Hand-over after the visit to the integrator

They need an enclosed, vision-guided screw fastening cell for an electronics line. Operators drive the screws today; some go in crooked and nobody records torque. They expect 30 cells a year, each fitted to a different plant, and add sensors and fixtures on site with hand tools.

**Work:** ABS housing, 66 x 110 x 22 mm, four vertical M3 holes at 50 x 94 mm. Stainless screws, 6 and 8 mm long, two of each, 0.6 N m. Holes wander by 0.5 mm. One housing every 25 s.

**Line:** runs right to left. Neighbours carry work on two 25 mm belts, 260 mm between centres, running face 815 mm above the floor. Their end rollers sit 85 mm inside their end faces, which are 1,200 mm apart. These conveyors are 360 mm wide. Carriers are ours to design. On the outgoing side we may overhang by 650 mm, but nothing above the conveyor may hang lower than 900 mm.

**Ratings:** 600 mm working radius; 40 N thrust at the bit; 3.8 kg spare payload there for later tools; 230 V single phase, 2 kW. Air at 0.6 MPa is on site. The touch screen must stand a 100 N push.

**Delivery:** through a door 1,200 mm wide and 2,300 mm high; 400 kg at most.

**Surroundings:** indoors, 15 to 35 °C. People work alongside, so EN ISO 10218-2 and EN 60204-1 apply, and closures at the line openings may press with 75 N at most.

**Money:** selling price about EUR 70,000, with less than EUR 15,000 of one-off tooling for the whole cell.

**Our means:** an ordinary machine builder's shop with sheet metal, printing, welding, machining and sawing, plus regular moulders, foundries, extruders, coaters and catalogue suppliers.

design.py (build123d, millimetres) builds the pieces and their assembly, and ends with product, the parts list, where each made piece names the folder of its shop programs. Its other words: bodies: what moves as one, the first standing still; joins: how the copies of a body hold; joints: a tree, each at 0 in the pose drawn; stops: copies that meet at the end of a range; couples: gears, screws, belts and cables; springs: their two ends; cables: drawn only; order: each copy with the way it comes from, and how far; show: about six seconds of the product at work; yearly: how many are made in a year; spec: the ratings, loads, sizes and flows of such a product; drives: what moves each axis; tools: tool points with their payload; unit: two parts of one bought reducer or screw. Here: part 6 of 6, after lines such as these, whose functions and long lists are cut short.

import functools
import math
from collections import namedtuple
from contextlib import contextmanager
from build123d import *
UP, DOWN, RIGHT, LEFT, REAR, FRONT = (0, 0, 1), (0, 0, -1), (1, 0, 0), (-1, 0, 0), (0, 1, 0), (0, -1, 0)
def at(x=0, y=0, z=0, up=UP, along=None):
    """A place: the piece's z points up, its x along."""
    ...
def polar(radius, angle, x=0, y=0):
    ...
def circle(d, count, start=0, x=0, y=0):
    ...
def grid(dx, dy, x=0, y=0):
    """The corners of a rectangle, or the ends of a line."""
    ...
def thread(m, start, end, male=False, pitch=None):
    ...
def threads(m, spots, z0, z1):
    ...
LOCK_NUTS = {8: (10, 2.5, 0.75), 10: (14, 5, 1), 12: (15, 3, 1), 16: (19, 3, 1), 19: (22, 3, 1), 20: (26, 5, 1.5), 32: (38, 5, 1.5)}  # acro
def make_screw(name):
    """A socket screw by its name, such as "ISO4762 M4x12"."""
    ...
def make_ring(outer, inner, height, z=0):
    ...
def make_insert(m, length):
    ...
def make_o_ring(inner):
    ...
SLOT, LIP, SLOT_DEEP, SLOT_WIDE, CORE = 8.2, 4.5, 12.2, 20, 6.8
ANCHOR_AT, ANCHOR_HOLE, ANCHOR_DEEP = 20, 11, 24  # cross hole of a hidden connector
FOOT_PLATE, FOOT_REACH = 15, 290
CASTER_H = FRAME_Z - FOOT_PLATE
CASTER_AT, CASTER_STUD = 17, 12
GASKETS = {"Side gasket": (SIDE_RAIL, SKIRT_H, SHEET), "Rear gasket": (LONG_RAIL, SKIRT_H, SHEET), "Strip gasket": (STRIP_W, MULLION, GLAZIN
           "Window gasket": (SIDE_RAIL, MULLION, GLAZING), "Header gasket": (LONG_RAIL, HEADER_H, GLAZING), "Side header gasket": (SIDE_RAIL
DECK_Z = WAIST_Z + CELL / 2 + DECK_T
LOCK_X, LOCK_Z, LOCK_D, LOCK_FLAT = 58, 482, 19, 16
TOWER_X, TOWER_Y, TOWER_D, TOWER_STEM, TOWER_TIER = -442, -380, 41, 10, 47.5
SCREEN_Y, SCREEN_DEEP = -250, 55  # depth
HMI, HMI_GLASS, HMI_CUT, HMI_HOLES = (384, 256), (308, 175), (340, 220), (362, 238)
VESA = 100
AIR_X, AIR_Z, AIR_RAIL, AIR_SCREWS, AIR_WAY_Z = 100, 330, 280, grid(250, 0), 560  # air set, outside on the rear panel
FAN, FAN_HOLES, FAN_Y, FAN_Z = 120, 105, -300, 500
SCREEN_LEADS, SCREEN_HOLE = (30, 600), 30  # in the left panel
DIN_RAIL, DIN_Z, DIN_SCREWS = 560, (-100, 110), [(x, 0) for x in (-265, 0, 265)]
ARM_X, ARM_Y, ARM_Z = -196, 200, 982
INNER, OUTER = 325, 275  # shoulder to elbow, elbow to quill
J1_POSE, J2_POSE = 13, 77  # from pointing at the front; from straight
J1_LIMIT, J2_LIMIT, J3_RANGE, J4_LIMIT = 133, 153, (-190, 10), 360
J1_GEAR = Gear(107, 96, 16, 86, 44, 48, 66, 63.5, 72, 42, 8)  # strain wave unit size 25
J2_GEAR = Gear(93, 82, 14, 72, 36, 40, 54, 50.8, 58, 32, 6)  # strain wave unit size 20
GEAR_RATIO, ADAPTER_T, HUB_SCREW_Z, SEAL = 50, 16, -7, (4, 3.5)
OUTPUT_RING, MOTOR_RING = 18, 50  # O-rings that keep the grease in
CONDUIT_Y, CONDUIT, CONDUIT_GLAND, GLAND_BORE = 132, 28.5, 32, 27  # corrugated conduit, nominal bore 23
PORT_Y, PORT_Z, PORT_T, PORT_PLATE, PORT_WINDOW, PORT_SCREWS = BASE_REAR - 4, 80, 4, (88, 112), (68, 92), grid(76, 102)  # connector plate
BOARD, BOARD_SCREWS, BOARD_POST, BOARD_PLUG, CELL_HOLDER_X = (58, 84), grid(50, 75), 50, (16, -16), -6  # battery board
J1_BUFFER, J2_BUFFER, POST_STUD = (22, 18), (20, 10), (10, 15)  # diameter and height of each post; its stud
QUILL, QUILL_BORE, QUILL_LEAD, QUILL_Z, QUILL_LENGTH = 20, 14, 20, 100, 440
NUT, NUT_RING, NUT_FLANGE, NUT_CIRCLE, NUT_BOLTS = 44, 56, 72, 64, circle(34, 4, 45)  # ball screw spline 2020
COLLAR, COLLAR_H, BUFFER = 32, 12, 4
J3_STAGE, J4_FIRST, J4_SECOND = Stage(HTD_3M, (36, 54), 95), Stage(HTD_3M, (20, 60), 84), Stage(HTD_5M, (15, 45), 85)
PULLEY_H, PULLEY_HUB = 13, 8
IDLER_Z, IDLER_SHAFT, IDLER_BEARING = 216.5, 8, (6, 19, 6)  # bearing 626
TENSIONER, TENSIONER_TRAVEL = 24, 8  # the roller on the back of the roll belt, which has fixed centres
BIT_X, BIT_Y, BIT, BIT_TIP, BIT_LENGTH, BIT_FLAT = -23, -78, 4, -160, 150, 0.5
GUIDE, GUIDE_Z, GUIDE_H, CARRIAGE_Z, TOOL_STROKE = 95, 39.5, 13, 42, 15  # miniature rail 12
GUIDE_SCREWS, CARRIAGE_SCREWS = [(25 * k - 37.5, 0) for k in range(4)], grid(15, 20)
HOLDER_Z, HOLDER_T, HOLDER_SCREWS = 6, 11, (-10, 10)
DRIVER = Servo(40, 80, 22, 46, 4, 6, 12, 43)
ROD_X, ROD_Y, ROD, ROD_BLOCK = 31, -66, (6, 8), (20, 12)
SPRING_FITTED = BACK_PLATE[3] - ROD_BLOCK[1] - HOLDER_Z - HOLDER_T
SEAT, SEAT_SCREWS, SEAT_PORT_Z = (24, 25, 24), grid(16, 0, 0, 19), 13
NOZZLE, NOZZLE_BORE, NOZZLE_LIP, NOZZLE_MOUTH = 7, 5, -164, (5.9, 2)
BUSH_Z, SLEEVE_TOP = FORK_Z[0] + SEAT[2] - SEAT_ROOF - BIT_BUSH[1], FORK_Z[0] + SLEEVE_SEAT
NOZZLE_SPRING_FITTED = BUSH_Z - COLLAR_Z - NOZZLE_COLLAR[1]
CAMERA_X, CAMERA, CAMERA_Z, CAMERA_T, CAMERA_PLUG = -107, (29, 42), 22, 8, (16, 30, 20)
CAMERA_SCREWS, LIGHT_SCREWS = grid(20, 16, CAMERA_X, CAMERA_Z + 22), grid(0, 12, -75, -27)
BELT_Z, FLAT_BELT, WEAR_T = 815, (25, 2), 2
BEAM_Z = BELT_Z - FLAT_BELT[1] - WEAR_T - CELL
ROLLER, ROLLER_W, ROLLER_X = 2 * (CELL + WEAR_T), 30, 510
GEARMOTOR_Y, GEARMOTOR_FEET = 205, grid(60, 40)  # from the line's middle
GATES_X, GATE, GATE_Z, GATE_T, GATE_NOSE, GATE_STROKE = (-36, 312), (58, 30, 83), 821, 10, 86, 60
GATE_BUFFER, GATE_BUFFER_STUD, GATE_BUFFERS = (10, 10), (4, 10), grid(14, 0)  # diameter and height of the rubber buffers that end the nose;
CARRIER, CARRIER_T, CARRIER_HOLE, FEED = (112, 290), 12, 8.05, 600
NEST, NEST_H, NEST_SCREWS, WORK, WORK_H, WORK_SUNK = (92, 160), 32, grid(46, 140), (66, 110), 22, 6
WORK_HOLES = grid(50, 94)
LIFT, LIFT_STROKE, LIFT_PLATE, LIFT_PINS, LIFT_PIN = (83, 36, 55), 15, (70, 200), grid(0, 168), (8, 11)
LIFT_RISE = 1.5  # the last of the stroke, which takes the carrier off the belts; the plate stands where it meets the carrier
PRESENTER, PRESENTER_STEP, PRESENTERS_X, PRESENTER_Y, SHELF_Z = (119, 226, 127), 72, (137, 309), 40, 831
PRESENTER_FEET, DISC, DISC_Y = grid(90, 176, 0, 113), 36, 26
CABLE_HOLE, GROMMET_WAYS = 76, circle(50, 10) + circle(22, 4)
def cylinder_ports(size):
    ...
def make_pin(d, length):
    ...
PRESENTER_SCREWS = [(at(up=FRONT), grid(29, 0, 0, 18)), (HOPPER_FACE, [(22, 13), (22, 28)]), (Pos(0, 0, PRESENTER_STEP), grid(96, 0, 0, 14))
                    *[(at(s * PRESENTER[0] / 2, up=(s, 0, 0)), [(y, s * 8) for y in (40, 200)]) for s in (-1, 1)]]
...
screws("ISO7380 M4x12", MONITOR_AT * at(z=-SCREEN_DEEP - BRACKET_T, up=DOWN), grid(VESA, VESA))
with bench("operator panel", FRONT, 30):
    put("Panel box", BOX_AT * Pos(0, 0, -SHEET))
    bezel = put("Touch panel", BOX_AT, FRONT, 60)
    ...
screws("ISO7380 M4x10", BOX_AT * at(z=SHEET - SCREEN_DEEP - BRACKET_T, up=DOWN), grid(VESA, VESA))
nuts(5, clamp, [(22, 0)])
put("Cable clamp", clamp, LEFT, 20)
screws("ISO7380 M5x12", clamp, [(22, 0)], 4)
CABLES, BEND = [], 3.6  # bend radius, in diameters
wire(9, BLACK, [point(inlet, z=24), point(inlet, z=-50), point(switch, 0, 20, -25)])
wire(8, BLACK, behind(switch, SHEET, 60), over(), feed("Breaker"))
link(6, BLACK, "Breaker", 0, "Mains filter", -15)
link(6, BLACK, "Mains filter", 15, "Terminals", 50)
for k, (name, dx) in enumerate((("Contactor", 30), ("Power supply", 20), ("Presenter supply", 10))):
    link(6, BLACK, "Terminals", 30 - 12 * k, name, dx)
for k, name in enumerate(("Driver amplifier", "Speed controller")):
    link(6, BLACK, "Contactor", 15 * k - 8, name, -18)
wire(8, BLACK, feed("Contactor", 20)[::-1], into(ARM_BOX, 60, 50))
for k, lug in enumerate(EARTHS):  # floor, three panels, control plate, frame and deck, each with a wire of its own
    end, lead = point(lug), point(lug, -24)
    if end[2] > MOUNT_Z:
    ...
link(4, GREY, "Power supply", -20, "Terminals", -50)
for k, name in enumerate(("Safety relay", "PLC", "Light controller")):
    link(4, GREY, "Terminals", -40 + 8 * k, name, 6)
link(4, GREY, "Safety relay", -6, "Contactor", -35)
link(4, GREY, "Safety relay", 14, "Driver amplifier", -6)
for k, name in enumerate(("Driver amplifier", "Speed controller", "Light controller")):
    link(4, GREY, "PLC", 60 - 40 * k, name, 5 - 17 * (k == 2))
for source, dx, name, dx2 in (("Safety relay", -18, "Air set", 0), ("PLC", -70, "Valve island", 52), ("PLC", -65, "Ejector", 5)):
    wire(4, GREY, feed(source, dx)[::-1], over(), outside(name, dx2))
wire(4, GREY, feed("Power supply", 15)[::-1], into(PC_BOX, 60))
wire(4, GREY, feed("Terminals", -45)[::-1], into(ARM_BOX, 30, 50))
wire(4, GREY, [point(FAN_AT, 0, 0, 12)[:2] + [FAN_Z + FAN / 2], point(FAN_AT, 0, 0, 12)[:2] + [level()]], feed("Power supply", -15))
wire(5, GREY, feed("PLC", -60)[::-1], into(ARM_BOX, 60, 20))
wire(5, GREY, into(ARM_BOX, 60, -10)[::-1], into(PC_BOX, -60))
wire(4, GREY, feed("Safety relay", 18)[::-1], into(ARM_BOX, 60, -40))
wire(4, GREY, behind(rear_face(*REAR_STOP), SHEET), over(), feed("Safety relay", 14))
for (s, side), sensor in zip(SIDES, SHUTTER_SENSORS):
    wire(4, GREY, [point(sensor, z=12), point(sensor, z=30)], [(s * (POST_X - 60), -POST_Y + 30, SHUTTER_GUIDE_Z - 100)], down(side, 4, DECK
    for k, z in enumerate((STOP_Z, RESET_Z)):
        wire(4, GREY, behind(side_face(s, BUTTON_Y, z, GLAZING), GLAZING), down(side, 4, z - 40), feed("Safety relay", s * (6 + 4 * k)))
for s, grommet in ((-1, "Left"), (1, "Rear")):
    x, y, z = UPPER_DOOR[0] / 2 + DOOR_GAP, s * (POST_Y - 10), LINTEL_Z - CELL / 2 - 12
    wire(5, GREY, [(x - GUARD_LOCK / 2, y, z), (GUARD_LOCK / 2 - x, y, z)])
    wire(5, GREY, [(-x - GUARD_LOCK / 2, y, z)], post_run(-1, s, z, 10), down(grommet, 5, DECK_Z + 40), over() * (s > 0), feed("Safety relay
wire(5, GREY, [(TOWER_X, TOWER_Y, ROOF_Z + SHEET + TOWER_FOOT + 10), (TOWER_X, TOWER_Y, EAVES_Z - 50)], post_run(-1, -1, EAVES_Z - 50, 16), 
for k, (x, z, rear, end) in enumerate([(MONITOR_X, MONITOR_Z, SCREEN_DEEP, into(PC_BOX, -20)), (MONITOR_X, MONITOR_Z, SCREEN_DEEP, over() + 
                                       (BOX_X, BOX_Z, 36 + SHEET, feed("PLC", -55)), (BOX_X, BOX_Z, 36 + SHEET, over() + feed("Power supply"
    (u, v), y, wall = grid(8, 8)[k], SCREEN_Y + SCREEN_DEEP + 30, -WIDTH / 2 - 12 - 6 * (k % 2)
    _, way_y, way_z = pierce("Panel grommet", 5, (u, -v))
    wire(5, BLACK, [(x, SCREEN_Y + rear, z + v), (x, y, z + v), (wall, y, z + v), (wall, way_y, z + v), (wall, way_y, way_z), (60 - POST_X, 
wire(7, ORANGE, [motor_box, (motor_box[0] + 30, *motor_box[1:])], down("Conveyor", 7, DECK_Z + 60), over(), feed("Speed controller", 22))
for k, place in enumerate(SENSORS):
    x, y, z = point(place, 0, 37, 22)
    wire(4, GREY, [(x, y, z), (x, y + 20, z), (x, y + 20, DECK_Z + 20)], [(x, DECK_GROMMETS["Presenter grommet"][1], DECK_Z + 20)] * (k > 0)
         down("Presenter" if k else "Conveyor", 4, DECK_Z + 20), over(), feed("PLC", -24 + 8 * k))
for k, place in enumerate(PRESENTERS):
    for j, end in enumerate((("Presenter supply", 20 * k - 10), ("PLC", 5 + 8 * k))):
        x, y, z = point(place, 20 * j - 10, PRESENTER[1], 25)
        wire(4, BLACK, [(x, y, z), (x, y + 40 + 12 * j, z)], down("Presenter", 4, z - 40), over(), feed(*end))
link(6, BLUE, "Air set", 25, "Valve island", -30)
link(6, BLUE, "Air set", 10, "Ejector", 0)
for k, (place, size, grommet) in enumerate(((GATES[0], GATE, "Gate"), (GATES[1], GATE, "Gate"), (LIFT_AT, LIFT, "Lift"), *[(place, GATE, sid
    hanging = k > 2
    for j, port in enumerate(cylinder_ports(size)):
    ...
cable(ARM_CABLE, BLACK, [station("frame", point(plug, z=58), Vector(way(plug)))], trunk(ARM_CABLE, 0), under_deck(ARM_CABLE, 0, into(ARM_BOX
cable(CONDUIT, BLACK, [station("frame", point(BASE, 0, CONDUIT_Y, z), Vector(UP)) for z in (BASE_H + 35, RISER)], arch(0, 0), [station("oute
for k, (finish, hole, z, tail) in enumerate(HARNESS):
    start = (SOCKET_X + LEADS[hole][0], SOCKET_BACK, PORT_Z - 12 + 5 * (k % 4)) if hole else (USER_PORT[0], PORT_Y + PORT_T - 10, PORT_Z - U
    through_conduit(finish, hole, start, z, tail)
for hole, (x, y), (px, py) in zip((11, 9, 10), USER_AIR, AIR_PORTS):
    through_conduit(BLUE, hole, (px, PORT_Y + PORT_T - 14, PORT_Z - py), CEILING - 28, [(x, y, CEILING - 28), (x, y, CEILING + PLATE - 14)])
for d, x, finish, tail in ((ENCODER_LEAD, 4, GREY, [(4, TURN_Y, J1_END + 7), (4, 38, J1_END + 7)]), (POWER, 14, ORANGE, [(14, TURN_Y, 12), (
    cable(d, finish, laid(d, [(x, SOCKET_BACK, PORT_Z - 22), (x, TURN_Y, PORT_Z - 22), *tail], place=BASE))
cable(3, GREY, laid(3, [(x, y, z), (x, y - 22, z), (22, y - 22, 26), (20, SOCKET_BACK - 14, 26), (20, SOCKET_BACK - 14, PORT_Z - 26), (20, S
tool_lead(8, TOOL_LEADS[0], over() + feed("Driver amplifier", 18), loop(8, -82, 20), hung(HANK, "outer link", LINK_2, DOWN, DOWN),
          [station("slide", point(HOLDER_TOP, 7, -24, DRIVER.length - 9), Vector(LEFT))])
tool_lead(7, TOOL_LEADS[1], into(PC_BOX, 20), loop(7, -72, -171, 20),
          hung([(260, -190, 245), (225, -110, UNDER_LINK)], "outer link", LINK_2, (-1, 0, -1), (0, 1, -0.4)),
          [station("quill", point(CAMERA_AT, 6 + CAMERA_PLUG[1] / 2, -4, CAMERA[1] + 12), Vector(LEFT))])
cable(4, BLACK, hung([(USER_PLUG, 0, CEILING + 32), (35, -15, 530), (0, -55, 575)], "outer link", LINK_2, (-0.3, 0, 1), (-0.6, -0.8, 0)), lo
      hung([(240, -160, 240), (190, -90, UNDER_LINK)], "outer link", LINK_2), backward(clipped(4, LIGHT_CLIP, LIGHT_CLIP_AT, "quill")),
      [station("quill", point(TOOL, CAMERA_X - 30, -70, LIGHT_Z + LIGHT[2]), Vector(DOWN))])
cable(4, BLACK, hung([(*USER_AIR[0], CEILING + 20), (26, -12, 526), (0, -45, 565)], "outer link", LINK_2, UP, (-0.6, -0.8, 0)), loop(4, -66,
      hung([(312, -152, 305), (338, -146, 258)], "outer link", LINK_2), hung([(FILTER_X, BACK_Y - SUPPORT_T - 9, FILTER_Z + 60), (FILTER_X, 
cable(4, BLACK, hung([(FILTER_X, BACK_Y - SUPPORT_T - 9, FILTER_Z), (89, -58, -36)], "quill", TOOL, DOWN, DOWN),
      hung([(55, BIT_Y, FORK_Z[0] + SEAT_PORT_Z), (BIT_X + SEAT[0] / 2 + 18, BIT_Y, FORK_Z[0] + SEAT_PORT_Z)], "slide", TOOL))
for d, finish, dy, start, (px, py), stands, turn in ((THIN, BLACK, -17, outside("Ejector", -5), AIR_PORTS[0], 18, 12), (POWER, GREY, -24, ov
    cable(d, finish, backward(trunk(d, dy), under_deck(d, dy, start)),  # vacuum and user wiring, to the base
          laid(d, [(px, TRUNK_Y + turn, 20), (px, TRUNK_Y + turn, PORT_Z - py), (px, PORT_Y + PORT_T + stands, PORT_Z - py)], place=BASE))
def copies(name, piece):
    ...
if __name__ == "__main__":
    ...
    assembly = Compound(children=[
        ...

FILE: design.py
        *copies("ISO7380 M5x12", make_screw("ISO7380 M5x12")),  # ISO7380 M5x12
        *copies("ISO4762 M5x30", make_screw("ISO4762 M5x30")),  # ISO4762 M5x30
        *copies("ISO4762 M8x30", make_screw("ISO4762 M8x30")),  # ISO4762 M8x30
        *copies("DIN7984 M8x20", make_screw("DIN7984 M8x20")),  # DIN7984 M8x20
        *copies("ISO7380 M3x6", make_screw("ISO7380 M3x6")),  # ISO7380 M3x6
        *copies("ISO4762 M4x16", make_screw("ISO4762 M4x16")),  # ISO4762 M4x16
        *copies("ISO4762 M4x8", make_screw("ISO4762 M4x8")),  # ISO4762 M4x8
        *copies("ISO2338 6x20", make_pin(6, 20)),  # ISO2338 6x20
        *copies("ISO7380 M4x10", make_screw("ISO7380 M4x10")),  # ISO7380 M4x10
        *copies("ISO4762 M5x16", make_screw("ISO4762 M5x16")),  # ISO4762 M5x16
        *copies("ORING 50x1.5", make_o_ring(MOTOR_RING)),  # ORING 50x1.5
        *copies("ISO4026 M4x10", make_screw("ISO4026 M4x10")),  # ISO4026 M4x10
        *copies("ISO4026 M4x6", make_screw("ISO4026 M4x6")),  # ISO4026 M4x6
        *copies("ISO4026 M5x6", make_screw("ISO4026 M5x6")),  # ISO4026 M5x6
        *copies("ISO4762 M5x40", make_screw("ISO4762 M5x40")),  # ISO4762 M5x40
        *copies("ISO7380 M3x8", make_screw("ISO7380 M3x8")),  # ISO7380 M3x8
        *copies("ORING 18x1.5", make_o_ring(OUTPUT_RING)),  # ORING 18x1.5
        *copies("ISO4762 M8x20", make_screw("ISO4762 M8x20")),  # ISO4762 M8x20
        *copies("ISO4762 M4x12", make_screw("ISO4762 M4x12")),  # ISO4762 M4x12
        *copies("ISO4026 M3x4", make_screw("ISO4026 M3x4")),  # ISO4026 M3x4
        *copies("ISO7380 M5x16", make_screw("ISO7380 M5x16")),  # ISO7380 M5x16
        *copies("ISO2338 4x16", make_pin(4, 16)),  # ISO2338 4x16
        *copies("ISO4762 M5x20", make_screw("ISO4762 M5x20")),  # ISO4762 M5x20
        *copies("ISO4762 M4x10", make_screw("ISO4762 M4x10")),  # ISO4762 M4x10
        *copies("ISO4762 M3x10", make_screw("ISO4762 M3x10")),  # ISO4762 M3x10
        *copies("INSERT M4x8", make_insert(4, 8)),  # INSERT M4x8
        *copies("INSERT M3x6", make_insert(3, 6)),  # INSERT M3x6
        *copies("ISO4762 M4x30", make_screw("ISO4762 M4x30")),  # ISO4762 M4x30
        *copies("ISO4762 M3x6", make_screw("ISO4762 M3x6")),  # ISO4762 M3x6
        *copies("ISO4762 M3x12", make_screw("ISO4762 M3x12")),  # ISO4762 M3x12
        *copies("ISO7089 M5", make_ring(10, 5.3, 1)),  # ISO7089 M5
        *copies("ISO4762 M5x14", make_screw("ISO4762 M5x14")),  # ISO4762 M5x14
        *copies("ISO7380 M6x16", make_screw("ISO7380 M6x16")),  # ISO7380 M6x16
    ])

# ---------------------------------------------------------------- product
EXTRUDED, MILLED, CAST, STEEL = "aluminium 6063-T6", "aluminium 6061-T6", "aluminium A356", "mild steel S235"
MADE = {
    (EXTRUDED, "anodised aluminium"): ["Corner post", "Long rail", "Side rail", "Bearer", "Mullion", "Upper hinge stile", "Upper stile", "Upper door rail",
                                       "Lower hinge stile", "Lower stile", "Tongue stile", "Lower door rail", "Conveyor beam", "Shelf leg"],
    (MILLED, "anodised aluminium"): ["Deck", "Shelf", "Conveyor stand", "Transfer plate", "Belt roller", "Gate", "Entry gate", "Lift plate", "Carrier", "Nest", "J1 adapter", "J2 adapter",
                                     "Bridge", "Quill clamp", "Back plate", "Slide plate", "Driver holder", "Rod block", "Nozzle fork", "Nozzle seat", "Nozzle sleeve"],
    (MILLED, "black anodised aluminium"): ["Camera bracket"],
    (CAST, "#b4b6ba paint"): ["Base", "Inner link", "Outer link"],
    (STEEL, "#dfe3e4 paint"): ["Caster plate", "Screen bracket"],
    (STEEL, "nickel"): ["Pedestal top", "Pedestal leg", "Pedestal foot"],
    (STEEL, "zinc steel"): ["Lock bar", "Door tongue", "Take up washer", "Motor plate"],
    ("steel DC01", "#dfe3e4 paint"): ["Left panel", "Right panel", "Rear panel", "Roof"],
    ("steel DC01", "#efeadb paint"): ["Panel box", "Box back"],
    ("galvanised steel DX51D", "zinc steel"): ["Floor", "Control plate"],
    ("stainless steel 304", "stainless steel"): ["Link cap", "Port plate", "User panel", "Filter support", "Nozzle", "Skid", "Shutter"],
    ("stainless steel 303", "stainless steel"): ["Drive shaft", "Return shaft", "Idler shaft", "Guide rod"],
    ("acrylic", "#1d151c plastic"): ["Header panel", "Side header"],
    ("PC", "#1d151c plastic"): ["Strip panel"],
    ("PC", "clear"): ["Side window", "Door pane"],
    ("ABS V0", "#d9dcdc plastic"): ["Door panel", "Lock panel"],
    ("PA12", "#d5d9e0 paint"): ["Arm cover"],
    ("PA12", "#1f78b4 paint"): ["Nose cap"],
    ("HDPE", "white plastic"): ["Wear strip"],
    ("acetal (POM)", "white plastic"): ["Entry guide", "Shutter guide"],
    ("spring steel", "steel"): ["Slide spring", "Nozzle spring"],
    ("FR4", "green plastic"): ["Battery board"]}


def unit(sold_as, finish, grams, material="steel", taps=None, **more):
    return {"bought": sold_as, "finish": finish, "grams": grams, "material": material, **({"threads": taps} if taps else {}), **more}


def stud(d, length, pitch=None):
    return [thread(d, (0, 0, 0), (0, 0, -length), True, pitch)]


def face_threads(m, face, spots, depth):
    return [thread(m, point(spot), point(spot, z=-depth)) for spot in spread(face, spots)]


def port_threads(size):
    return [thread(5, point(port), point(port, z=-5)) for port in cylinder_ports(size)]


def reducer(axis, gear, size, torque, grams):
    name = f"strain wave reducer unit size {size} with crossed-roller bearing and seal, {GEAR_RATIO} to 1, {torque} N m"
    return {f"{axis} circular spline": unit(name, "bright steel", 0.52 * grams),
            f"{axis} flexspline": unit(name, "blackened steel", 0.38 * grams, taps=threads(gear.out_m, circle(gear.out_circle, 8), gear.face, gear.face - 12)),
            f"{axis} wave generator": unit(name, "bright steel", 0.1 * grams, taps=[thread(4, (0, 13, HUB_SCREW_Z), (0, 7, HUB_SCREW_Z))]),
            f"{axis} seal": unit(name, "black rubber", 2, "rubber NBR"),
            f"{axis} O-ring": unit(f"O-ring {gear.spigot + 2.5} x 1.5", "black rubber", 0.5, "rubber NBR")}


def servo_motor(axis, watts, torque, grams):
    name = f"AC servo motor 230 V {watts} W, {torque} N m, 3000 rpm and 5000 at most, shaft seal, 17-bit absolute encoder" + ", spring brake 24 V" * (axis == "J3")
    return {f"{axis} motor": unit(name, "black paint", 0.68 * grams), f"{axis} rotor": unit(name, "bright steel", 0.26 * grams),
            f"{axis} encoder": unit(name, "dark grey plastic", 0.06 * grams, "PBT-GF30"), **({"J3 brake": unit(name, "grey steel", 200)} if axis == "J3" else {})}


def pulley_name(stage, k):
    return f"timing pulley HTD {stage.form.pitch}M, {stage.teeth[k]} teeth, {stage.form.width} mm belt"


def toothed_pulley(stage, k, grams, hub=0):
    z = PULLEY_H + hub / 2 if hub else PULLEY_H / 2
    return unit(pulley_name(stage, k) + ", bore 8" + ", with hub" * bool(hub), "aluminium", grams, "aluminium 6061", [thread(3, (8, 0, z), (IDLER_SHAFT / 2, 0, z))])


CASTER, TOWER, LOCK = "levelling caster, stud M12, 250 kg", "signal tower 24 V, three LED tiers with buzzer", "cam lock 19 x 37, cam 35"
BALL_SCREW, GUIDE_SET = "ball screw spline 20 x 20 with two bearing-mounted nuts, 440 long", "profile rail and carriage miniature 12, 95 long, 2.84 kN"
SPINDLE, FEEDER = "servo screwdriver spindle 100 W with planetary gear, 1.5 N m, 1000 rpm", "screw presenter for M2 to M6 with DC motor, 15 V 1 A, screw-present output"
WORM, CONNECTOR = "worm gear motor 230 V three-phase 40 W, 40 rpm, 4 N m, hollow shaft 12", "profile connector for slot 8, T-bolt M6 with bonding teeth and geared barrel nut"
GATE_SET, LIFT_SET = f"guided air cylinder 16 x {GATE_STROKE} with reed switches", f"guided air cylinder 20 x {LIFT_STROKE} with reed switches"
STOP, RESET = "emergency stop button 22 mm, twist release, two channels, 24 V 3 A", "push button 22 mm, blue, 24 V 3 A"
GLAND, TENSION_ROLLER = "swivel conduit gland M32 with twelve-hole clamping insert", f"belt tension roller {TENSIONER} x 11 with ball bearing, on a post tapped M5"
HINGE = "profile hinge 60 x 46, zinc"
BOUGHT = {
    **reducer("J1", J1_GEAR, 25, 39, 1500), **reducer("J2", J2_GEAR, 20, 25, 980),
    **servo_motor("J1", 400, 1.27, 1200), **servo_motor("J2", 200, 0.64, 850), **servo_motor("J3", 100, 0.32, 450), **servo_motor("J4", 100, 0.32, 450),
    "Quill": unit(BALL_SCREW, "ground steel", 510),
    **{name: unit(BALL_SCREW, "bright steel", grams, taps=threads(4, NUT_BOLTS, 0, -8)) for name, grams in (("Spline nut", 480), ("Screw nut", 400))},
    "Spline nut ring": unit(BALL_SCREW, "bright steel", 210), "Screw nut ring": unit(BALL_SCREW, "bright steel", 210),
    "Quill collar": unit("slit clamp collar 20 x 32 x 12", "bright steel", 42, taps=[thread(3, (-0.75, 13, COLLAR_H / 2), (-9, 13, COLLAR_H / 2))]),
    "Quill buffer": unit("urethane washer 20 x 32 x 4", "black rubber", 2, "TPU"),
    "J3 pulley": toothed_pulley(J3_STAGE, 0, 32, PULLEY_HUB), "J4 pulley": toothed_pulley(J4_FIRST, 0, 10, PULLEY_HUB),
    "Idler pinion": toothed_pulley(J4_SECOND, 0, 12), "Idler wheel": toothed_pulley(J4_FIRST, 1, 85),

    **{name: unit(pulley_name(stage, 1) + ", stock size, bored and drilled by its supplier", "aluminium", grams, "aluminium 6061")
       for name, stage, grams in (("Lift pulley", J3_STAGE, 46), ("Roll pulley", J4_SECOND, 98))},
    **{name: unit(f"timing belt round-tooth {form.pitch} mm, {form.width} wide, endless, {form.pitch * teeth} long, {teeth} teeth", "black rubber",
                  round(teeth * form.pitch ** 2 / 150, 1), "rubber", flexible=True)
       for name, (form, _, teeth) in (("Lift belt", J3_STAGE), ("Roll motor belt", J4_FIRST), ("Roll belt", J4_SECOND))},
    "Wave washer": unit("wave spring washer for bearing 626, 18.6 x 15.3 x 0.25, 25 N", "bright steel", 0.17, "spring steel", flexible=True),
    **{f"{name} bearing {ring} ring": {"bought": f"BEARING {size}"} for name, size in (("Idler", 626), ("Shaft", 6201)) for ring in ("inner", "outer")},
    **{f"{axis} limit post": unit(f"steel stop post {d} x {h} with urethane sleeve and stud M10, class 12.9", "black plastic", grams, taps=stud(*POST_STUD))
       for axis, (d, h), grams in (("J1", J1_BUFFER, 32), ("J2", J2_BUFFER, 20))},
    "Conduit gland": unit(GLAND, "black plastic", 45, "PA6", stud(CONDUIT_GLAND, 10, 1.5)), "Gland insert": unit(GLAND, "black rubber", 4, "rubber NBR"),
    "Tensioner post": unit(TENSION_ROLLER, "bright steel", 7, taps=threads(5, [(0, 0)], 0, 10)), "Tensioner roller": unit(TENSION_ROLLER, "bright steel", 11),
    "Bulkhead union": unit("bulkhead push-in union M8 for 4 mm tube", "nickel", 6, "brass", stud(8, 10, 0.75)),
    "Bit bush": unit("sintered bronze bush 4 x 9 x 3, oiled", "bronze", 1, "sintered bronze"),
    "Wide washer M5": unit("penny washer M5, 25 x 1.5", "zinc steel", 5.5), "Wide washer M10": unit("large washer ISO7093 M10, 30 x 2.5", "zinc steel", 12),
    "Cable tie": unit("releasable nylon tie for bundles to 45 mm, 4.8 wide", "black plastic", 1, "PA6"),
    "Small cable tie": unit("nylon cable tie for bundles to 22 mm, 3.6 wide", "black plastic", 0.4, "PA6"),
    "Lead clip": unit("rubber-lined P-clip DIN 3016, 15 mm, for M4", "zinc steel", 7), "Light lead clip": unit("coated steel P-clip 4 mm, for M3", "black paint", 1),
    "Cable clamp": unit("cable clamp for four 5 mm leads, for slot 8", "black plastic", 7, "PA6"),
    "Arm socket": unit("rectangular connector size 10 B, 42 poles 10 A 250 V and earth, panel socket with locking levers", "grey paint", 130, "aluminium"),
    "Arm plug": unit("rectangular connector size 10 B, 42 poles 10 A 250 V and earth, side-entry hood", "grey paint", 190, "aluminium"),
    "User socket": unit("circular socket M16, 15 poles, with plug", "nickel", 35, "brass", stud(16, 10, 1)),
    "Brake button": unit("push button M12, 24 V 2 A", "nickel", 12, "brass", stud(12, 16, 1)),
    "Air fitting": unit("push-in fitting M5 for 4 mm tube", "nickel", 4, "brass", stud(5, 4)),
    "Board post": unit(f"hexagon standoff M3 x {BOARD_POST}, male and female", "brass", 10, "brass", stud(3, PORT_T) + threads(3, [(0, 0)], BOARD_POST, BOARD_POST - 7.5)),
    "Box post": unit("hexagon standoff M4 x 50, male and female", "zinc steel", 15, taps=stud(4, 7.5) + threads(4, [(0, 0)], 50, 40)),
    **{f"Lock nut M{d}": unit(f"lock nut M{d} x {pitch}", "nickel", round(0.007 * h * (flats ** 2 - 0.9 * d ** 2), 1), "brass", [thread(d, (0, 0, h), (0, 0, 0), False, pitch)])
       for d, (flats, h, pitch) in LOCK_NUTS.items()},
    "Guide rail": unit(GUIDE_SET, "ground steel", 62),
    "Guide carriage": unit(GUIDE_SET, "ground steel", 34, taps=threads(3, CARRIAGE_SCREWS, GUIDE_H, GUIDE_H - 4)),
    "Driver": unit(SPINDLE, "aluminium", 400),
    "Driver spindle": unit(SPINDLE, "bright steel", 150, taps=[thread(3, (DRIVER.shaft / 2, 0, DRIVER.stub - 6), (BIT / 2, 0, DRIVER.stub - 6))]),
    "Driver encoder": unit(SPINDLE, "light grey plastic", 30, "PBT-GF30"),
    "Bit": unit("screwdriver bit PH1, 4 mm shank with flat, 150 long", "blackened steel", 15, "hardened tool steel"),
    "Vacuum filter": unit("in-line vacuum filter for 4 mm tube, with clip", "light grey plastic", 12, "PC"),
    "Camera": unit("industrial camera 5 MP, C-mount, GigE with power over Ethernet, 3 W, with angled plug", "black paint", 105, "aluminium",
                   [thread(25.4, (0, 0, -4), (0, 0, 2), False, 0.794)] + face_threads(3, at(y=CAMERA[0] / 2, up=REAR), [(x - CAMERA_X, CAMERA_Z - z) for x, z in CAMERA_SCREWS], 4.5)),
    "Lens": unit("C-mount lens 25 mm with hood", "black paint", 100, "aluminium", [thread(25.4, (0, 0, 0), (0, 0, 4), True, 0.794)]),
    "Ring light": {**unit("red LED ring light 76 mm, 24 V 5 W", "black paint", 130, "aluminium"), "inside": "red plastic"},
    "Presenter": unit(FEEDER, "#c9c4c4 paint", 2900, taps=threads(4, PRESENTER_FEET, 0, 8) + [t for face, spots in PRESENTER_SCREWS for t in face_threads(3, face, spots, 7)]),
    "Presenter lid": unit(FEEDER, "grey paint", 120), "Presenter guide": unit(FEEDER, "black plastic", 30), "Presenter disc": unit(FEEDER, "stainless steel", 30),
    "Flat belt": unit("conveyor belt 25 x 2, endless, 2295 long, antistatic", "dark green rubber", 130, "rubber", flexible=True),  # drawn 0.4 % stretched
    "Gearmotor": unit(WORM, "grey paint", 2600, taps=threads(6, GEARMOTOR_FEET, DECK_Z - BEAM_Z, DECK_Z - BEAM_Z + 12)), "Gearmotor output": unit(WORM, "bright steel", 300),
    "Shaft key": unit("parallel key 4 x 4 x 28, DIN 6885 A", "bright steel", 3),
    "Gate cylinder": unit(GATE_SET, "aluminium", 360, "aluminium", port_threads(GATE)),
    "Gate cylinder head": unit(GATE_SET, "bright steel", 190, taps=threads(5, grid(22, 0), GATE[2] + 10, GATE[2] + 1)),
    "Gate buffer": unit("rubber buffer 10 x 10 with stud M4 x 10, 55 Shore A", "black rubber", 2.5, "rubber NR", stud(*GATE_BUFFER_STUD)),
    "Lift cylinder": unit(LIFT_SET, "aluminium", 420, "aluminium", threads(5, grid(32, 0), 0, 11) + port_threads(LIFT)),
    "Lift cylinder head": unit(LIFT_SET, "bright steel", 230, taps=threads(5, grid(22, 0), LIFT[2] + 10, LIFT[2] + 1)),
    "Carrier sensor": unit("photoelectric sensor 24 V with bracket", "black plastic", 25, "PBT-GF30"),
    "Shutter sensor": unit("fail-safe inductive sensor M12, 24 V, two safe outputs", "nickel", 25, "brass", stud(12, 30, 1)),
    **{name: unit(f"locating pin 8, tapered, {kind}, shank 8 g6 x 10 with set-screw flat", "ground steel", 7, "hardened tool steel") for name, kind in (("Round pin", "round"), ("Diamond pin", "diamond"))},
    "Workpiece": unit("customer's housing with four M3 holes", "light grey plastic", 120, "ABS", prop=True),
    **{name: unit(f"split membrane cable entry IP54 for a {SCREEN_HOLE if name == 'Panel grommet' else CABLE_HOLE} hole, grips its leads ({name.lower()})", "black rubber",
                  4 if name == "Panel grommet" else 35, "rubber EPDM") for name in GROMMETS},
    "Anchor": unit(CONNECTOR, "zinc steel", 10, taps=[thread(6, (0, 0, -10), (0, 0, -ANCHOR_AT - 5), True)]),
    "Anchor barrel": unit(CONNECTOR, "zinc steel", 10, taps=[thread(6, (5.4, 0, 0), (-5.4, 0, 0))]),
    **{f"Hammer nut M{m}": unit(f"hammer nut M{m}, 18 long, for slot 8 of the 40 series", "zinc steel", 4.6, taps=threads(m, [(0, 0)], 2.2 - LIP, -LIP - 5)) for m in (5, 6)},
    "DIN7984 M8x20": unit("low-head socket screw DIN 7984 M8 x 20", "blackened steel", 11, taps=stud(8, 20)),
    "Post cap": unit("end cap with ribbed pegs for corner profile 80 x 80", "black plastic", 14, "PA6"),
    "Caster": unit(CASTER, "#d2d0c6 paint", 620, "aluminium", [thread(CASTER_STUD, (0, 0, CASTER_H), (0, 0, CASTER_H + FOOT_PLATE - 1), True, 1.75)]),
    "Caster wheel": unit(CASTER, "white plastic", 70, "PA6"), "Caster dial": unit(CASTER, "red plastic", 40, "PA6"), "Caster pad": unit(CASTER, "black plastic", 220),
    **{name: unit(f"slot gasket 8 for {t} mm panels, {(w + h + 50) / 500:.1f} m", "black rubber", round(0.08 * (w + h)), "rubber EPDM") for name, (w, h, t) in GASKETS.items()},
    "Door corner": unit("corner key for door profile 28 x 20", "#c3c8d0 plastic", 20, "PA6-GF30"),
    "Hinge frame leaf": unit(HINGE, "chrome", 48, "zinc"), "Hinge door leaf": unit(HINGE, "chrome", 42, "zinc"),
    "Pull": unit("snap-in flush pull 96 x 48", "chrome", 30, "ABS"), "Pull floor": unit("snap-in flush pull 96 x 48", "black plastic", 4, "ABS"),
    "Catch": unit("magnetic door catch 40 N", "light grey plastic", 40, "PA6"), "Strike": unit("strike plate 70 x 20, countersunk", "zinc steel", 48),
    "Guard lock": unit("electromagnetic guard lock 24 V 6 W, 500 N, with coded two-channel safety switch and lock monitoring", "light grey plastic", 420, "PA6"),
    "Coded strike": unit("coded armature for a guard lock, 70 x 20, countersunk", "zinc steel", 48),
    "Lock barrel": unit(LOCK, "chrome", 40, "zinc", stud(LOCK_D, 30, 1)), "Lock plug": unit(LOCK, "zinc steel", 40, "zinc"),
    "Tower": unit(TOWER, "#b9b6a6 plastic", 180, "ABS", [thread(TOWER_STEM, (0, 0, 8), (0, 0, -14), True, 1)]), "Tower cap": unit(TOWER, "#b9b6a6 plastic", 8, "ABS"),
    **{f"{name} tier": unit(TOWER, colour + " plastic", 40, "PC") for name, colour in (("Green", "#169055"), ("Amber", "#ffc20e"), ("Red", "#d8321e"))},
    "Monitor": unit("industrial monitor 24 inch, 230 V 30 W, VESA 100", "black plastic", 5200, "ABS", threads(4, grid(VESA, VESA), -SCREEN_DEEP, 10 - SCREEN_DEEP)),
    "Monitor screen": unit("industrial monitor 24 inch, 230 V 30 W, VESA 100", "#1e7fe8 plastic", 800, "glass"),
    "Touch panel": unit("touch panel 14 inch, 24 V 15 W", "#7b7890 plastic", 1900, "ABS", threads(4, grid(*HMI_HOLES), 0, 6.8)),
    "Touch screen": unit("touch panel 14 inch, 24 V 15 W", "white plastic", 250, "glass"),
    **{name: unit(f"top-hat rail 35 x 7.5, {length} long", "zinc steel", round(length / 3)) for name, length in (("DIN rail", DIN_RAIL), ("Air rail", AIR_RAIL))},
    **{name: unit(sold_as, colour, grams, "PC-ABS V0") for name, (sold_as, _, _, _, grams, colour, _, _) in RAIL_UNITS.items()},
    "Arm controller": unit("robot controller with four servo drives, 230 V 1.2 kW, dynamic brakes, safe stop 1, safe torque off and safely limited position", "dark grey paint", 5600),
    "Vision PC": unit("fanless industrial PC, 24 V 60 W, two GigE ports with power over Ethernet (IEEE 802.3af)", "black paint", 3500, "aluminium"),
    "Earth lug": unit("ring terminal M5 for 2.5 mm2, tinned", "tin", 1.5, "copper"), "Earth washer": unit("toothed lock washer DIN 6798 A, M5", "zinc steel", 0.28),
    "Earth bridge": unit("earthing plate for slot 8, 30 x 20 x 3, with teeth that pierce the anodising", "zinc steel", 13),
    "Stop button": unit(STOP, "red plastic", 35, "PA6", stud(22, 14, 1)),
    "Reset button": unit(RESET, "blue plastic", 20, "PA6", stud(22, 14, 1)),
    "Isolator knob": unit("mains isolator 2-pole 20 A, 230 V, lockable", "red plastic", 40, "PA6", stud(22, 14, 1)),
    "Isolator block": unit("mains isolator 2-pole 20 A, 230 V, lockable", "black plastic", 90, "PA6-GF30 V0", [thread(22, (0, 0, 0), (0, 0, -14), False, 1)]),
    **{name: unit(sold_as, "dark grey plastic", 30, "PA6", [thread(22, (0, 0, 0), (0, 0, -14), False, 1)]) for name, sold_as in (("Stop block", STOP), ("Reset block", RESET))},
    "Mains gland": unit("cable gland M20 with strain relief", "black plastic", 12, "PA6", stud(20, 10, 1.5)),
    "Fan": unit("axial fan 120 x 120 x 25, 24 V 3 W", "black plastic", 110, "PBT-GF30", threads(4, grid(FAN_HOLES, FAN_HOLES), 0, 25)),
    "Impeller": unit("axial fan 120 x 120 x 25, 24 V 3 W", "black plastic", 50, "PBT-GF30")}
PIECES = {name: {"folder": name.lower().replace(" ", "_"), "material": material, "finish": finish} for (material, finish), names in MADE.items() for name in names}
PIECES |= {name: BOUGHT.get(name, {"bought": name}) for name in PLACES if name not in PIECES}


def aim(x, y, z, turn=0):
    """Joint values that put the bit's tip at x, y, z, with the tool head turned so far from its pose."""
    dx, dy = polar(math.hypot(BIT_X, BIT_Y), math.degrees(math.atan2(BIT_Y, BIT_X)) + turn)
    u, v = x - dx - ARM_X, y - dy - ARM_Y
    elbow = math.acos((u * u + v * v - INNER ** 2 - OUTER ** 2) / (2 * INNER * OUTER))
    shoulder = math.atan2(v, u) - math.atan2(OUTER * math.sin(elbow), INNER + OUTER * math.cos(elbow))
    j1, j2 = math.degrees(shoulder) + 90 - J1_POSE, math.degrees(elbow) - J2_POSE
    return {"J1": round(j1, 2), "J2": round(j2, 2), "J4": round(turn - j1 - j2, 2), "J3": round(z - point(TOOL, z=BIT_TIP)[2], 1)}


def fasten(k, hole, turns):
    """Fetch a screw from presenter k, and drive it into that hole of the work: first the nozzle gives way, then the slide."""
    lip = BIT_TIP - NOZZLE_LIP
    pick = point(PRESENTERS[k], 0, DISC_Y - DISC / 2 + 1, PRESENTER_STEP + 3.5 + lip)
    spot = point(CARRIER_AT, *hole, CARRIER_T + NEST_H - WORK_SUNK + WORK_H + 0.5 + lip)
    high, down_to = point(TOOL, z=BIT_TIP + J3_RANGE[1] - 1)[2], aim(*spot)["J3"]
    return [{"move": {**aim(*pick[:2], high), f"disc {k + 1}": 90}, "seconds": 0.7}, {"move": aim(*pick), "seconds": 0.2}, {"move": aim(*pick[:2], high), "seconds": 0.2},
            {"move": aim(*spot[:2], high, -30 * k), "seconds": 0.7}, {"move": aim(*spot, -30 * k), "seconds": 0.3}, {"move": {"J3": down_to - 3, "nozzle": 3}, "seconds": 0.1},
            {"move": {"J3": down_to - 11, "slide": 8, "spindle": 360 * turns}, "seconds": 0.6}, {"move": {**aim(*spot[:2], high, -30 * k), "slide": 0, "nozzle": 0}, "seconds": 0.3}]


product = {
    "name": "Vision-guided screw fastening cell",
    "yearly": 30,
    "pieces": PIECES,
    "bodies": BODIES,
    "joins": JOINS,
    "joints": JOINTS,
    "stops": STOPS,
    "couples": [
        {"follows": "J1 rotor", "drive": "J1", "ratio": -GEAR_RATIO, "between": ["J1 wave generator-1", "J1 flexspline-1"], "unit": True},
        {"follows": "J2 rotor", "drive": "J2", "ratio": GEAR_RATIO, "between": ["J2 wave generator-1", "J2 flexspline-1"], "unit": True},
        {"follows": "screw nut", "drive": "J3", "ratio": -360 / QUILL_LEAD, "between": ["Screw nut-1", "Quill-1"], "unit": True},  # it also turns with J4
        {"follows": "J3 rotor", "drive": "screw nut", "between": ["J3 pulley-1", "Lift pulley-1"], "belt": "Lift belt-1"},
        {"follows": "idler", "drive": "J4", "between": ["Idler pinion-1", "Roll pulley-1"], "belt": "Roll belt-1"},
        {"follows": "J4 rotor", "drive": "idler", "between": ["J4 pulley-1", "Idler wheel-1"], "belt": "Roll motor belt-1"},
        {"follows": "return shaft", "drive": "drive shaft", "between": ["Belt roller-3", "Belt roller-1"], "belt": "Flat belt-1"}],
    "springs": [{"copy": "Slide spring-1", "from": ["slide", point(TOOL, ROD_X, ROD_Y, HOLDER_Z + HOLDER_T)], "to": ["quill", point(TOOL, ROD_X, ROD_Y, HOLDER_Z + HOLDER_T + SPRING_FITTED)]},
                {"copy": "Nozzle spring-1", "from": ["nozzle", point(BIT_AT, z=BUSH_Z - NOZZLE_SPRING_FITTED)], "to": ["slide", point(BIT_AT, z=BUSH_Z)]}],
    "drives": [
        {"joint": "J1", "by": ["J1 motor-1", "J1 rotor-1"], "rated": 39, "peak": 98, "speed": 300},
        {"joint": "J2", "by": ["J2 motor-1", "J2 rotor-1"], "rated": 25, "peak": 56, "speed": 450},
        {"joint": "J3", "by": ["J3 motor-1", "J3 rotor-1"], "rated": 130, "peak": 390, "speed": 1100, "brake": True, "with": "J4"},
        {"joint": "J4", "by": ["J4 motor-1", "J4 rotor-1"], "rated": 2.7, "peak": 8, "speed": 2000},
        {"joint": "spindle", "by": ["Driver-1", "Driver spindle-1"], "rated": 0.9, "peak": 1.5, "speed": 6000},
        {"joint": "drive shaft", "by": ["Gearmotor-1", "Gearmotor output-1"], "rated": 4, "peak": 6, "speed": 240},
        *[{"joint": name, "by": [f"Gate cylinder-{k}", f"Gate cylinder head-{k}"], "rated": rated, "peak": 50, "speed": 200}  # at 0.25 MPa; a shutter opens on the rod's side
          for k, (name, rated) in enumerate((("gate 1", 45), ("gate 2", 45), ("left shutter", 34), ("right shutter", 34)), 1)],
        {"joint": "lift", "by": ["Lift cylinder-1", "Lift cylinder head-1"], "rated": 140, "peak": 157, "speed": 100},
        *[{"joint": f"disc {k}", "by": [f"Presenter-{k}", f"Presenter disc-{k}"], "rated": 0.05, "peak": 0.1, "speed": 180} for k in (1, 2)]],
    "tools": [{"on": "Bit-1", "at": point(TOOL, BIT_X, BIT_Y, BIT_TIP), "payload_kg": 3.8}],  # the arm's 6 kg, less the tool head

    # Rails: mains 230 V 16 A, by isolator, breaker and filter to the terminals; from there, each by a fuse, the monitor, the 24 V 10 A supply (PLC, safety
    # relay, guard locks, valves, PC, touch panel, light controller, fan, and the logic of arm controller and amplifier; 7 A in all) and the 15 V 4 A supply
    # (presenters, 1 A each).
    # Earth: floor, control plate and the three steel panels have a stud each, the deck a screw and the frame a toothed plate, and the connectors' teeth bond
    # profile to profile; arm, motors and monitor have it in their leads.
    # Switched mains, by the two contactors: arm controller (1.2 kW), screwdriver amplifier (100 W) and inverter (200 W, to the conveyor's motor).
    # J1 to J4: the controller's four drives (8.4, 4.7, 2.7 and 2.7 A peak) and encoder inputs, by the arm cable, the 42-pole plug (10 A a pin) and the orange
    # and grey leads (0.5 and 0.14 mm2). It has 33 poles in use: 12 phases, 16 for the encoders, brake 2, release button 2, battery 1; the other nine part
    # power from signals. J3's brake (24 V 0.3 A) has its own output, and the release button its own input; both run on the logic's supply, so the quill
    # can be freed with the doors open. The battery board (3.6 V) keeps the encoders' count: behind the socket its lead is crimped to the third pair of each
    # encoder's lead, and its sense wire to the battery pole. The controller lowers the speeds for a load off the quill's axis.
    # Tool: driver from its amplifier (2.7 A peak), camera from the PC (power over Ethernet), ring light from its controller by the arm's user wiring,
    # which has its own 15-pole socket on the base.
    # PLC inputs: three carrier sensors, reed switches, screw-present signals, vacuum switch; outputs: valves, ejector, tower, inverter, light. The lift
    # rises only when the sensor at the work stop has seen the carrier for 0.3 s, and the belts stand while the work gate's buffers rise off the carrier.
    # Stop circuit: three stop buttons and four guard locks lie in two channels of the safety relay, which is reset by hand. On a stop the controller brakes
    # all four axes under power; 0.5 s later the relay takes the torque off, so that J3's brake falls in, drops the contactors and dumps the air, and only
    # then frees the locks. Without mains, the drives' dynamic brakes stop the arm. The controller's safe position limit keeps arm and tool inside the guard.
    "cables": CABLES,
    "order": BENCHES[0],
    "show": [*fasten(0, WORK_HOLES[0], 4), *fasten(1, WORK_HOLES[3], 8),
             {"move": {"J1": 0, "J2": 0, "J3": 0, "J4": 0, "lift": LIFT_RISE - LIFT_STROKE}, "seconds": 0.5}, {"move": {"gate 1": GATE_STROKE, "left shutter": GATE_STROKE}, "seconds": 0.3},
             {"move": {"feed": FEED, "drive shaft": -round(math.degrees(FEED / (ROLLER / 2 + FLAT_BELT[1])))}, "seconds": 1.5},
             {"move": {"upper left door": 110, "upper right door": 110}, "seconds": 1}],  # with the arm at rest, to refill the presenters
    "spec": {"grams": 350000, "volts": 230, "watts": 2000,
             "loads": [{"on": "Bit-1", "newtons": 40, "way": list(UP)}, {"on": "Touch panel-1", "newtons": 100, "way": list(REAR)}],
             "flows": [{"of": "air", "bar": 0.6, "in": point(BIT_AT, z=NOZZLE_LIP + 0.5), "out": point(SEAT_AT, SEAT[0] / 2 + 16, 0, SEAT_PORT_Z), "bore": 0.4}]},
}
